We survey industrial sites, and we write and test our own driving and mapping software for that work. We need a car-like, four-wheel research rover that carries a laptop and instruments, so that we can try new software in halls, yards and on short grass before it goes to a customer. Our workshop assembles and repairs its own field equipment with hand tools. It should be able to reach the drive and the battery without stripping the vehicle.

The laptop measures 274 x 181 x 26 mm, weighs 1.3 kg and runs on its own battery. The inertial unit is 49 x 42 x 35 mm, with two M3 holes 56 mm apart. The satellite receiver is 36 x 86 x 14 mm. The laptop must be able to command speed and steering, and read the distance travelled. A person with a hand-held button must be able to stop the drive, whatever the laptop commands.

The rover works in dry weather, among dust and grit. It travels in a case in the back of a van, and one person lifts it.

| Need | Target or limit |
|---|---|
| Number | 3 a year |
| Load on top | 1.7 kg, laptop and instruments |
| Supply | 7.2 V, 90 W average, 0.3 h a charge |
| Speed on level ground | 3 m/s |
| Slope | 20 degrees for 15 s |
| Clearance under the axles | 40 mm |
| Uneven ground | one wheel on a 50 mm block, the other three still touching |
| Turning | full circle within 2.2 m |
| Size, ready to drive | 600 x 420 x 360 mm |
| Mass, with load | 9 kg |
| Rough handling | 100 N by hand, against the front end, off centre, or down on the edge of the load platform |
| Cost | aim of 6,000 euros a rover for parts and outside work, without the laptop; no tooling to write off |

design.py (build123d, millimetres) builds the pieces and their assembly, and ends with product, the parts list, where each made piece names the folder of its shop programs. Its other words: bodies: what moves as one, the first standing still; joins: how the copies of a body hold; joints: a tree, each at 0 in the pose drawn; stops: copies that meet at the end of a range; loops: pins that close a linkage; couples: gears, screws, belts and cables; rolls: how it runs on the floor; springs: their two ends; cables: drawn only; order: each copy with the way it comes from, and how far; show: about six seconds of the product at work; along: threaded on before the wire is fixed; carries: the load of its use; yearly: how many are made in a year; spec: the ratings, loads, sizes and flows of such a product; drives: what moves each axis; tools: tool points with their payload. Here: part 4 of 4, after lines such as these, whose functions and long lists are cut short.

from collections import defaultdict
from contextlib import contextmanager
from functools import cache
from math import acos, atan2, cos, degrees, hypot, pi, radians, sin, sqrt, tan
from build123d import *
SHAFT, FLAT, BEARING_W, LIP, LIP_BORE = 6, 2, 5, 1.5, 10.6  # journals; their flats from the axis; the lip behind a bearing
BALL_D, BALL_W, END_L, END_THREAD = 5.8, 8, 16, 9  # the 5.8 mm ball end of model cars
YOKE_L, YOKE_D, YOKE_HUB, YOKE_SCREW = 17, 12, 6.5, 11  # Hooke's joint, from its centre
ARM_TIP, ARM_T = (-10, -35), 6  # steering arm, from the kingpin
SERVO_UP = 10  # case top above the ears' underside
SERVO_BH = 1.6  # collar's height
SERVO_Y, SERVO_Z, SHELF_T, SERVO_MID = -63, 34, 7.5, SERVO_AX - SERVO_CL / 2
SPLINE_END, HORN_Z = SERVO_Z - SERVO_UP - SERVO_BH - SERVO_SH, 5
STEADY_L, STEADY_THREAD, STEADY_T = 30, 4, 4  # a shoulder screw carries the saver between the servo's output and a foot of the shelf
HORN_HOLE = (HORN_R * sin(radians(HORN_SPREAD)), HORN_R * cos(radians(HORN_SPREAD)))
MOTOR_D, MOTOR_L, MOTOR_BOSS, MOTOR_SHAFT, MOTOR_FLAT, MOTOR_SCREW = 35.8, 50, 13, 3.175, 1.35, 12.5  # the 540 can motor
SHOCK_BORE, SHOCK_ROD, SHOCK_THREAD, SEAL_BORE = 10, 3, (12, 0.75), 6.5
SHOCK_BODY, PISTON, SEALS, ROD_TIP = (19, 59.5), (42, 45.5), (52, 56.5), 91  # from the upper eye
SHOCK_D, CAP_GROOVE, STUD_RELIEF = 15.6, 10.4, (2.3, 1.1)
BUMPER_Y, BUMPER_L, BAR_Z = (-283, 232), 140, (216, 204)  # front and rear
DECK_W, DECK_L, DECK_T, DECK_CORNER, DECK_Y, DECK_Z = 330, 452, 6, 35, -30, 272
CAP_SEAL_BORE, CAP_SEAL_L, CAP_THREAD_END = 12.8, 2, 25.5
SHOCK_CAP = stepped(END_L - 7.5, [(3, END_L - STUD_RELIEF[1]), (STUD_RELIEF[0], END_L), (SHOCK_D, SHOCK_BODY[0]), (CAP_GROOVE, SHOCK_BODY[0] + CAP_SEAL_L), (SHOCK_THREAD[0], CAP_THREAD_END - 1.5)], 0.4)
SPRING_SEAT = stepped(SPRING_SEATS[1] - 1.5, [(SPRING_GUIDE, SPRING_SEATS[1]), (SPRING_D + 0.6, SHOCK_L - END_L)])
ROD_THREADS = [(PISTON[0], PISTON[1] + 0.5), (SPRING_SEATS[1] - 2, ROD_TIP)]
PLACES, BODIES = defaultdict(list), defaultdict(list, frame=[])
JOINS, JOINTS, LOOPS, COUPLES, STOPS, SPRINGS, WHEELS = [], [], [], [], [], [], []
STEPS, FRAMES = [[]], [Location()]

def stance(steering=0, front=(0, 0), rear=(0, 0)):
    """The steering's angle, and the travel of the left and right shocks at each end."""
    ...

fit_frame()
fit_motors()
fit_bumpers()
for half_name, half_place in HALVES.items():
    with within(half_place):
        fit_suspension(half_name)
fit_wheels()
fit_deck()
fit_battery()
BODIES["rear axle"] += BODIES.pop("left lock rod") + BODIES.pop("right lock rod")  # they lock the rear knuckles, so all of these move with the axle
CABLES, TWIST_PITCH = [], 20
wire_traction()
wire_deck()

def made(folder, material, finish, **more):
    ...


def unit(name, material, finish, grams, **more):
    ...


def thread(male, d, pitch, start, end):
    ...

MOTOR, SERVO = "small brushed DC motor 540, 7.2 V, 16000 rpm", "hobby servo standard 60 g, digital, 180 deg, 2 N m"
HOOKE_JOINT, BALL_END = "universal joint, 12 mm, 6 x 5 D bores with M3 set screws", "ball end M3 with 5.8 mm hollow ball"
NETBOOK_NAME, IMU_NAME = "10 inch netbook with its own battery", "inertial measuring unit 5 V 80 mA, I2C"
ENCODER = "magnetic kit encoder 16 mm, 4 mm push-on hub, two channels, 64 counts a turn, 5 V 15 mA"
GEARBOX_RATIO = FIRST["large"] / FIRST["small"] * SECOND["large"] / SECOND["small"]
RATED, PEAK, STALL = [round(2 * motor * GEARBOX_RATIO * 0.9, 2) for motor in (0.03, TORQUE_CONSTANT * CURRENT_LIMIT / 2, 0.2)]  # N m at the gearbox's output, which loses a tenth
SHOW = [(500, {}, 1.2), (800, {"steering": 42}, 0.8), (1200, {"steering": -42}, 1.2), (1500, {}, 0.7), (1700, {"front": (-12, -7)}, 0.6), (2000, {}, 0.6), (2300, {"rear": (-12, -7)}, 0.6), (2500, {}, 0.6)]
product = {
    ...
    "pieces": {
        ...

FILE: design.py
        "Motor plate": made("motor_plate", "aluminium 6061-T6", "plain aluminium"),
        "Motor pinion": made("motor_pinion", "brass C360", "brass"),
        "Spur gear": made("spur_gear", "acetal (POM)", "white plastic"),
        "Layshaft": made("layshaft", "alloy steel 42CrMo4", "steel"),
        "Output gear": made("output_gear", "aluminium 7075-T6", "plain aluminium"),
        "Output shaft": made("output_shaft", "alloy steel 42CrMo4", "steel"),
        "Propeller stub": made("propeller_stub", "alloy steel 42CrMo4", "steel"),
        "Propeller slider": made("propeller_slider", "alloy steel 42CrMo4", "steel"),
        "Propeller sleeve": made("propeller_sleeve", "steel C45", "blackened steel"),
        "Axle top": made("axle_top", "PA12", "black plastic"),
        "Axle bottom": made("axle_bottom", "PA12", "black plastic"),
        "Lug bush": made("lug_bush", "brass C360", "brass"),
        "Differential case": made("differential_case", "aluminium 7075-T6", "plain aluminium"),
        "Half shaft": made("half_shaft", "alloy steel 42CrMo4", "steel"),
        "Carrier": made("carrier", "PA12", "black plastic"),
        "Knuckle": made("knuckle", "PA12", "black plastic"),
        "Stub axle": made("stub_axle", "alloy steel 42CrMo4", "steel"),
        "Drive hub": made("drive_hub", "aluminium 7075-T6", "plain aluminium"),
        "Rim": made("rim", "PA12", "black plastic"),
        "Guard": made("guard", "PA12", "#2e2c30 plastic"),
        "Guard arm": made("guard_arm", "PA12", "#2e2c30 plastic"),
        "Servo shelf": made("servo_shelf", "PA12", "black plastic"),
        "Lock post": made("lock_post", "PA12", "black plastic"),
        "Link tube": made("link_tube", "aluminium 6061-T6", "plain aluminium"),
        "Rocker": made("rocker", "aluminium 7075-T6", "plain aluminium"),
        "Rocker hub": made("rocker_hub", "brass C360", "brass"),
        "Rocker post": made("rocker_post", "stainless steel 303", "stainless steel"),
        "Roll lever": made("roll_lever", "aluminium 7075-T6", "plain aluminium"),
        "Roll bar": made("roll_bar", "spring steel", "blackened steel"),
        "Roll tube": made("roll_tube", "acetal (POM)", "black plastic"),
        "Shock body": made("shock_body", "aluminium 6061-T6", "plain aluminium", threads=[thread(False, *SHOCK_THREAD, (0, 0, SHOCK_BODY[0] + CAP_SEAL_L), (0, 0, CAP_THREAD_END))]),
        "Shock cap": made("shock_cap", "aluminium 7075-T6", "plain aluminium", threads=[thread(True, *SHOCK_THREAD, (0, 0, SHOCK_BODY[0] + CAP_SEAL_L), (0, 0, SHOCK_CAP[-1][1])), thread(True, 3, 0.5, (0, 0, SHOCK_CAP[0][1]), (0, 0, END_L - STUD_RELIEF[1]))]),
        "Shock guide": made("shock_guide", "brass C360", "brass"),
        "Shock piston": made("shock_piston", "brass C360", "brass", threads=[thread(False, 3, 0.5, (0, 0, PISTON[0]), (0, 0, PISTON[1]))]),
        "Shock shaft": made("shock_shaft", "stainless steel 303", "stainless steel", threads=[thread(True, 3, 0.5, (0, 0, a), (0, 0, b)) for a, b in ROD_THREADS]),
        "Spring seat": made("spring_seat", "acetal (POM)", "black plastic", threads=[thread(False, 3, 0.5, (0, 0, SPRING_SEAT[0][1]), (0, 0, SPRING_SEAT[-1][1]))]),
        "Spring": made("spring", "stainless steel 304", "stainless steel"),
        "Tyre": unit("monster truck tyre 160 x 98, hollow, chevron tread, for a 78 mm rim", "rubber NR", "#26262b rubber", 325),
        "Ring gear": unit("model axle ring gear, module 1.5, 38 teeth", "sintered steel", "steel", 80),
        "Bevel pinion": unit("model axle bevel pinion, module 1.5, 13 teeth, 6 x 5 D shaft", "steel", "steel", 22),
        "Side gear": unit("differential side gear, module 1.25, 18 teeth, 6 x 5 D bore", "sintered steel", "steel", 10),
        "Spider gear": unit("differential spider gear, module 1.25, 12 teeth, 4 mm bore", "sintered steel", "steel", 4),
        "Joint yoke": unit(HOOKE_JOINT, "steel", "blackened steel", 6.5, threads=[thread(False, 3, 0.5, (YOKE_D / 2, 0, YOKE_SCREW), (FLAT, 0, YOKE_SCREW))]),
        "Joint cross": unit(HOOKE_JOINT, "steel", "steel", 1.8),
        "Ball socket": unit(BALL_END, "PA6", "black plastic", 0.5, threads=[thread(False, 3, 0.5, (0, 0, END_L), (0, 0, END_L - END_THREAD))]),
        "Ball": unit(BALL_END, "steel", "chrome", 0.6),
        "Motor": unit(MOTOR, "steel", "zinc steel", 158.4, threads=[thread(False, 3, 0.5, (x, 0, 0), (x, 0, -4)) for x in (-MOTOR_SCREW, MOTOR_SCREW)]),
        "Motor shaft": unit(MOTOR, "steel", "steel", 1),
        "Servo": unit(SERVO, "pa6, glass-filled", "black plastic", 58.8),
        "Servo output": unit(SERVO, "brass", "brass", 1.2, threads=[thread(False, 3, 0.5, (0, 0, SERVO_Z - SPLINE_END), (0, 0, SERVO_UP + SERVO_BH - 1))]),
        "Servo saver": unit("sprung servo saver, 25-tooth spline, 4 mm bore, two M3 holes", "PA6", "black plastic", 8, threads=[thread(False, 3, 0.5, (s * HORN_HOLE[0], HORN_HOLE[1], -ARM_T / 2), (s * HORN_HOLE[0], HORN_HOLE[1], ARM_T / 2)) for s in (-1, 1)]),
        "Battery": unit("NiMH stick pack 7.2 V 4.2 Ah, six sub-C cells", "steel", "#23304a plastic", 400),
        "Battery band": unit("hook-and-loop strap 20 mm", "fabric", "black fabric", 3),
        "Battery plug": unit("keyed battery plug and socket XT60, 60 A", "PA6", "black plastic", 7),
        "Speed controller": unit("reversing speed controller for two brushed motors, 7.2 V, 80 A, with a current limit set to 36 A and folding back to 14 A after 20 s, drag brake, stop input and signal-loss cut-off, without a receiver supply", "ABS", "black plastic", 70),
        "Regulator": unit("buck-boost regulator 6 V 5 A, short-circuit proof", "ABS", "#23304a plastic", 16),
        "Cut off switch": unit("battery cut-off toggle switch, M12 bush, 12 V 50 A", "PA6", "black plastic", 35, threads=[thread(True, 12, 1, (0, 0, 0), (0, 0, 10))]),
        "Fuse holder": unit("panel fuse holder, M12, with slow 30 A fuse 6.3 x 32", "PA6", "black plastic", 14, threads=[thread(True, 12, 1, (0, 0, 0), (0, 0, 9))]),
        "Regulator fuse holder": unit("panel fuse holder, M12, with slow 5 A fuse 6.3 x 32", "PA6", "black plastic", 14, threads=[thread(True, 12, 1, (0, 0, 0), (0, 0, 9))]),
        "Charging socket": unit("charging socket with M12 bush, for a 5.5 x 2.5 plug, 24 V 5 A", "PA6", "black plastic", 6, threads=[thread(True, 12, 1, (0, 0, 0), (0, 0, 8))]),
        "Radio stop": unit("radio stop receiver 2.4 GHz, 5 to 12 V 30 mA, whose contact is shut only while it hears its fob with the button up", "ABS", "black plastic", 12),
        "Encoder": unit(ENCODER, "PC", "black plastic", 3),
        "Encoder hub": unit(ENCODER, "PA6", "black plastic", 0.3),
        "Panel nut": unit("panel nut M12 x 1", "brass", "nickel", 2, threads=[thread(False, 12, 1, (0, 0, 0), (0, 0, 2.5))]),
        "Netbook base": unit(NETBOOK_NAME, "ABS", "#15131a plastic", 980),
        "Netbook lid": unit(NETBOOK_NAME, "ABS", "#1d1b24 plastic", 340),
        "Front strap": unit("elastic webbing strap 18 mm with sewn eyes, 300 long when slack", "fabric", "#202024 fabric", 8),
        "Rear strap": unit("elastic webbing strap 18 mm with sewn eyes, 290 long when slack", "fabric", "#202024 fabric", 8),
        "Strap hook": unit("wire strap hook that grips a 6 mm edge", "steel", "chrome", 4.5),
        "Inertial unit": unit(IMU_NAME, "ABS", "#1c1a1d plastic", 55),
        "Inertial cap": unit(IMU_NAME, "ABS", "white plastic", 8),
        "Link plug": unit("angled USB type A plug, moulded on its lead", "PVC", "black plastic", 5),
        "Satellite receiver": unit("USB satellite receiver 5 V 50 mA", "ABS", "#1c1c20 plastic", 35),
        "USB plug": unit("USB type A plug, moulded on its lead", "PVC", "#9a968a plastic", 7),
        "Bearing 686 inner": {"bought": "BEARING 686"},
        "Bearing 686 outer": {"bought": "BEARING 686"},
        "Bearing 626 inner": {"bought": "BEARING 626"},
        "Bearing 626 outer": {"bought": "BEARING 626"},
        "Bearing 6800 inner": {"bought": "BEARING 6800"},
        "Bearing 6800 outer": {"bought": "BEARING 6800"},
        "Kingpin": unit("shoulder screw 4 x 6, M3, 12.9, zinc flake", "alloy steel 12.9", "zinc flake steel", 1.7, threads=[thread(True, 3, 0.5, (0, 0, -1), (0, 0, -7))]),
        "Steady screw": unit("shoulder screw 4 x 30, M3 x 4, 12.9", "alloy steel 12.9", "blackened steel", 4, threads=[thread(True, 3, 0.5, (0, 0, -1), (0, 0, -STEADY_THREAD))]),
        "Screw M3x6": {"bought": "ISO7380 M3x6", "finish": "zinc steel"},
        "Screw M3x12": {"bought": "ISO7380 M3x12", "finish": "zinc steel"},
        "Screw M3x14": {"bought": "ISO7380 M3x14", "finish": "zinc steel"},
        "Screw M3x16": {"bought": "ISO7380 M3x16", "finish": "zinc steel"},
        "Screw M3x20": {"bought": "ISO7380 M3x20", "finish": "zinc steel"},
        "Screw M3x25": {"bought": "ISO7380 M3x25", "finish": "zinc steel"},
        "Screw M3x30": {"bought": "ISO7380 M3x30", "finish": "zinc steel"},
        "Screw M3x35": {"bought": "ISO7380 M3x35", "finish": "zinc steel"},
        "Screw M2x8": {"bought": "ISO4762 M2x8"},
        "Screw M3x40": {"bought": "ISO4762 M3x40", "finish": "zinc steel"},
        "Screw M4x16": {"bought": "ISO10642 M4x16", "finish": "zinc steel"},
        "Tapping screw 2.9x9.5": {"bought": "TAPPING 2.9x9.5", "finish": "zinc steel"},
        "Tapping screw 2.9x13": {"bought": "TAPPING 2.9x13", "finish": "zinc steel"},
        "Tapping screw 2.9x19": {"bought": "TAPPING 2.9x19", "finish": "zinc steel"},
        "Tapping screw 2.9x22": {"bought": "TAPPING 2.9x22", "finish": "zinc steel"},
        "Set screw M3x3": {"bought": "ISO4026 M3x3"},
        "Set screw M3x4": {"bought": "ISO4026 M3x4"},
        "Locknut M3": {"bought": "ISO10511 M3"},
        "Locknut M4": {"bought": "ISO10511 M4"},
        "Insert M3": {"bought": "INSERT M3x6"},
        "Washer M3": unit("large washer ISO 7093 M3", "steel", "zinc steel", 0.35),
        "Washer M4": {"bought": "ISO7089 M4"},
        "Nylon washer": {"bought": "NYLON M3"},
        "Pinion shim": unit("shim ring 6 x 12 x 0.5, steel, DIN 988", "steel", "steel", 0.33),
        "Case shim": unit("shim ring 10 x 16 x 0.2, steel, DIN 988", "steel", "steel", 0.19),
        "Spacer 2": unit("aluminium round spacer M3 x 2, plain, outside 6", "aluminium", "plain aluminium", 0.11),
        "Spacer 3": unit("aluminium round spacer M3 x 3, plain, outside 6", "aluminium", "plain aluminium", 0.16),
        "Spacer 6": unit("aluminium round spacer M3 x 6, plain, outside 6", "aluminium", "plain aluminium", 0.33),
        "Spacer 20": unit("aluminium round spacer M3 x 20, plain, outside 6", "aluminium", "plain aluminium", 1.09),
        "Pin 4x36": {"bought": "ISO2338 4x36"},
        "Pin 3x8": {"bought": "ISO2338 3x8"},
        "Pin 3x26": {"bought": "ISO2338 3x26"},
        "Nut M3": {"bought": "ISO4032 M3"},
        "Spring pin 12": unit("slotted spring pin ISO 8752 2.5 x 12, heavy duty, 4.38 kN", "spring steel", "blackened steel", 0.28, flexible=True),
        "Spring pin 16": unit("slotted spring pin ISO 8752 2.5 x 16, heavy duty, 4.38 kN", "spring steel", "blackened steel", 0.37, flexible=True),
        "Soft washer": unit("rubber washer 4.3 x 9 x 2, 80 Shore A", "rubber EPDM", "black rubber", 0.1),
        "Cable tie": unit("cable tie 2.5 x 100, nylon, 80 N", "pa66", "black plastic", 0.3, flexible=True),
        "Cable clip": unit("self-adhesive clip for a 3 mm lead", "PA6", "black plastic", 0.4),
        "Threaded rod 45": {"bought": "ROD M3x45", "finish": "zinc steel"},
        "Threaded rod 75": {"bought": "ROD M3x75", "finish": "zinc steel"},
        "Threaded rod 110": {"bought": "ROD M3x110", "finish": "zinc steel"},
        "Bump stop": unit("rubber buffer washer 2.8 x 8 x 3", "rubber NBR", "black rubber", 0.1),
        "O ring 3x2": {"bought": "ORING 3x2"},
        "O ring 10x1.5": {"bought": "ORING 10x1.5"},
    },
    "bodies": dict(BODIES),
    "joins": JOINS,
    "joints": JOINTS,
    "loops": LOOPS,
    "couples": COUPLES,
    "stops": STOPS,
    "springs": SPRINGS,
    "rolls": {"along": [0, -1, 0], "wheels": WHEELS[2:], "driven_by": "rear left wheel"},
    "drives": [
        # Both motors drive the one spur gear. The first is named, and the torques are those of the pair
        {"joint": "drive", "by": ["Motor-1", "Motor shaft-1"], "rated": RATED, "peak": PEAK, "speed": round(16000 * 6 / GEARBOX_RATIO)},
        {"joint": "steering", "by": ["Servo-1", "Servo output-1"], "rated": 0.65, "peak": 2, "speed": 330},
    ],
    "tools": [{"on": "Deck-1", "at": [0, DECK_Y, DECK_Z], "payload_kg": 1.7}],
    "carries": [{"on": ["Deck-1"], "newtons": 17}],
    # Rails
    #   7.2 V traction: pack, 60 A plug, slow 30 A fuse, 50 A cut-off switch, speed controller; 12 A in use; 2.5 mm2 thin-wall wire.
    #     The controller limits the pair of motors to 36 A, which climbs 25 degrees with the payload, and after 20 s (a rise of 15 K) to their rated 14 A.
    #     The switch cuts drive and steering. There is no parking brake.
    #     The charging socket lies between fuse and switch, on 2.5 mm2 wire; a NiMH peak charger gives it 4 A with the switch off.
    #   6 V, 5 A: regulator, fed from the switch through its own slow 5 A fuse, to the board's 10 A supply socket; 0.75 mm2 wire.
    #   5 V, 0.2 A: the board's own regulator, for its chips, the encoder and the inertial unit. Each USB socket has a 0.5 A regulator to itself.
    #   The netbook runs on its own battery.
    # Loads
    #   left and right motor: speed controller, a yellow and a blue lead each, half of the current; it also brakes them.
    #   speed controller's input: the board's throttle socket, twisted lead; it stops when the pulses stop.
    #   radio stop: supply and contact on the speed controller's stop input, four-core lead. The fob's button, a lost signal or a broken lead
    #     cuts the drive and brakes the motors, whatever board and netbook command; the steering stays alive.
    #   encoder, 0.9 mm of travel a count: the board's encoder socket, four-core lead. The board holds the set speed by it, reports the distance,
    #     and drops the throttle after 1 s without counts.
    #   steering servo, 2.5 A stalled, with its own potentiometer: the board's servo socket, twisted lead, tied to the frame, with a loop for the axle's travel.
    #   inertial unit: the board's inertial socket, pale lead. Netbook: the board's link socket, screened USB lead, at full speed.
    #   satellite receiver: its own short USB lead, which lies unplugged indoors; outdoors an extension takes it to the netbook.
    #   The analogue socket, the hub with its three USB sockets, each behind a TVS array, and the pin rows are spare, for experiments.
    "cables": CABLES,
    "order": STEPS[0],
    "show": [{"move": {"drive": turned, **stance(**how)}, "seconds": seconds} for turned, how, seconds in SHOW],
    "spec": {
        "grams": 8000,
        "size": [540, 374, 321], "volts": 7.2, "watts": 90, "run_hours": 0.3,
        "loads": [  # both motors stalled with the current limit failed; a hand on the bumper's tip, and on the deck's edge
            {"joint": "drive", "newton_metres": STALL},
            {"on": "Bumper bar-1", "newtons": 100, "way": [0, 1, 0], "at": [BUMPER_L / 2 - 2, BUMPER_Y[0], BAR_Z[0]]},
            {"on": "Deck-1", "newtons": 100, "way": [0, 0, -1], "at": [DECK_W / 2 - 10, DECK_Y, DECK_Z]},
        ],
    },
}
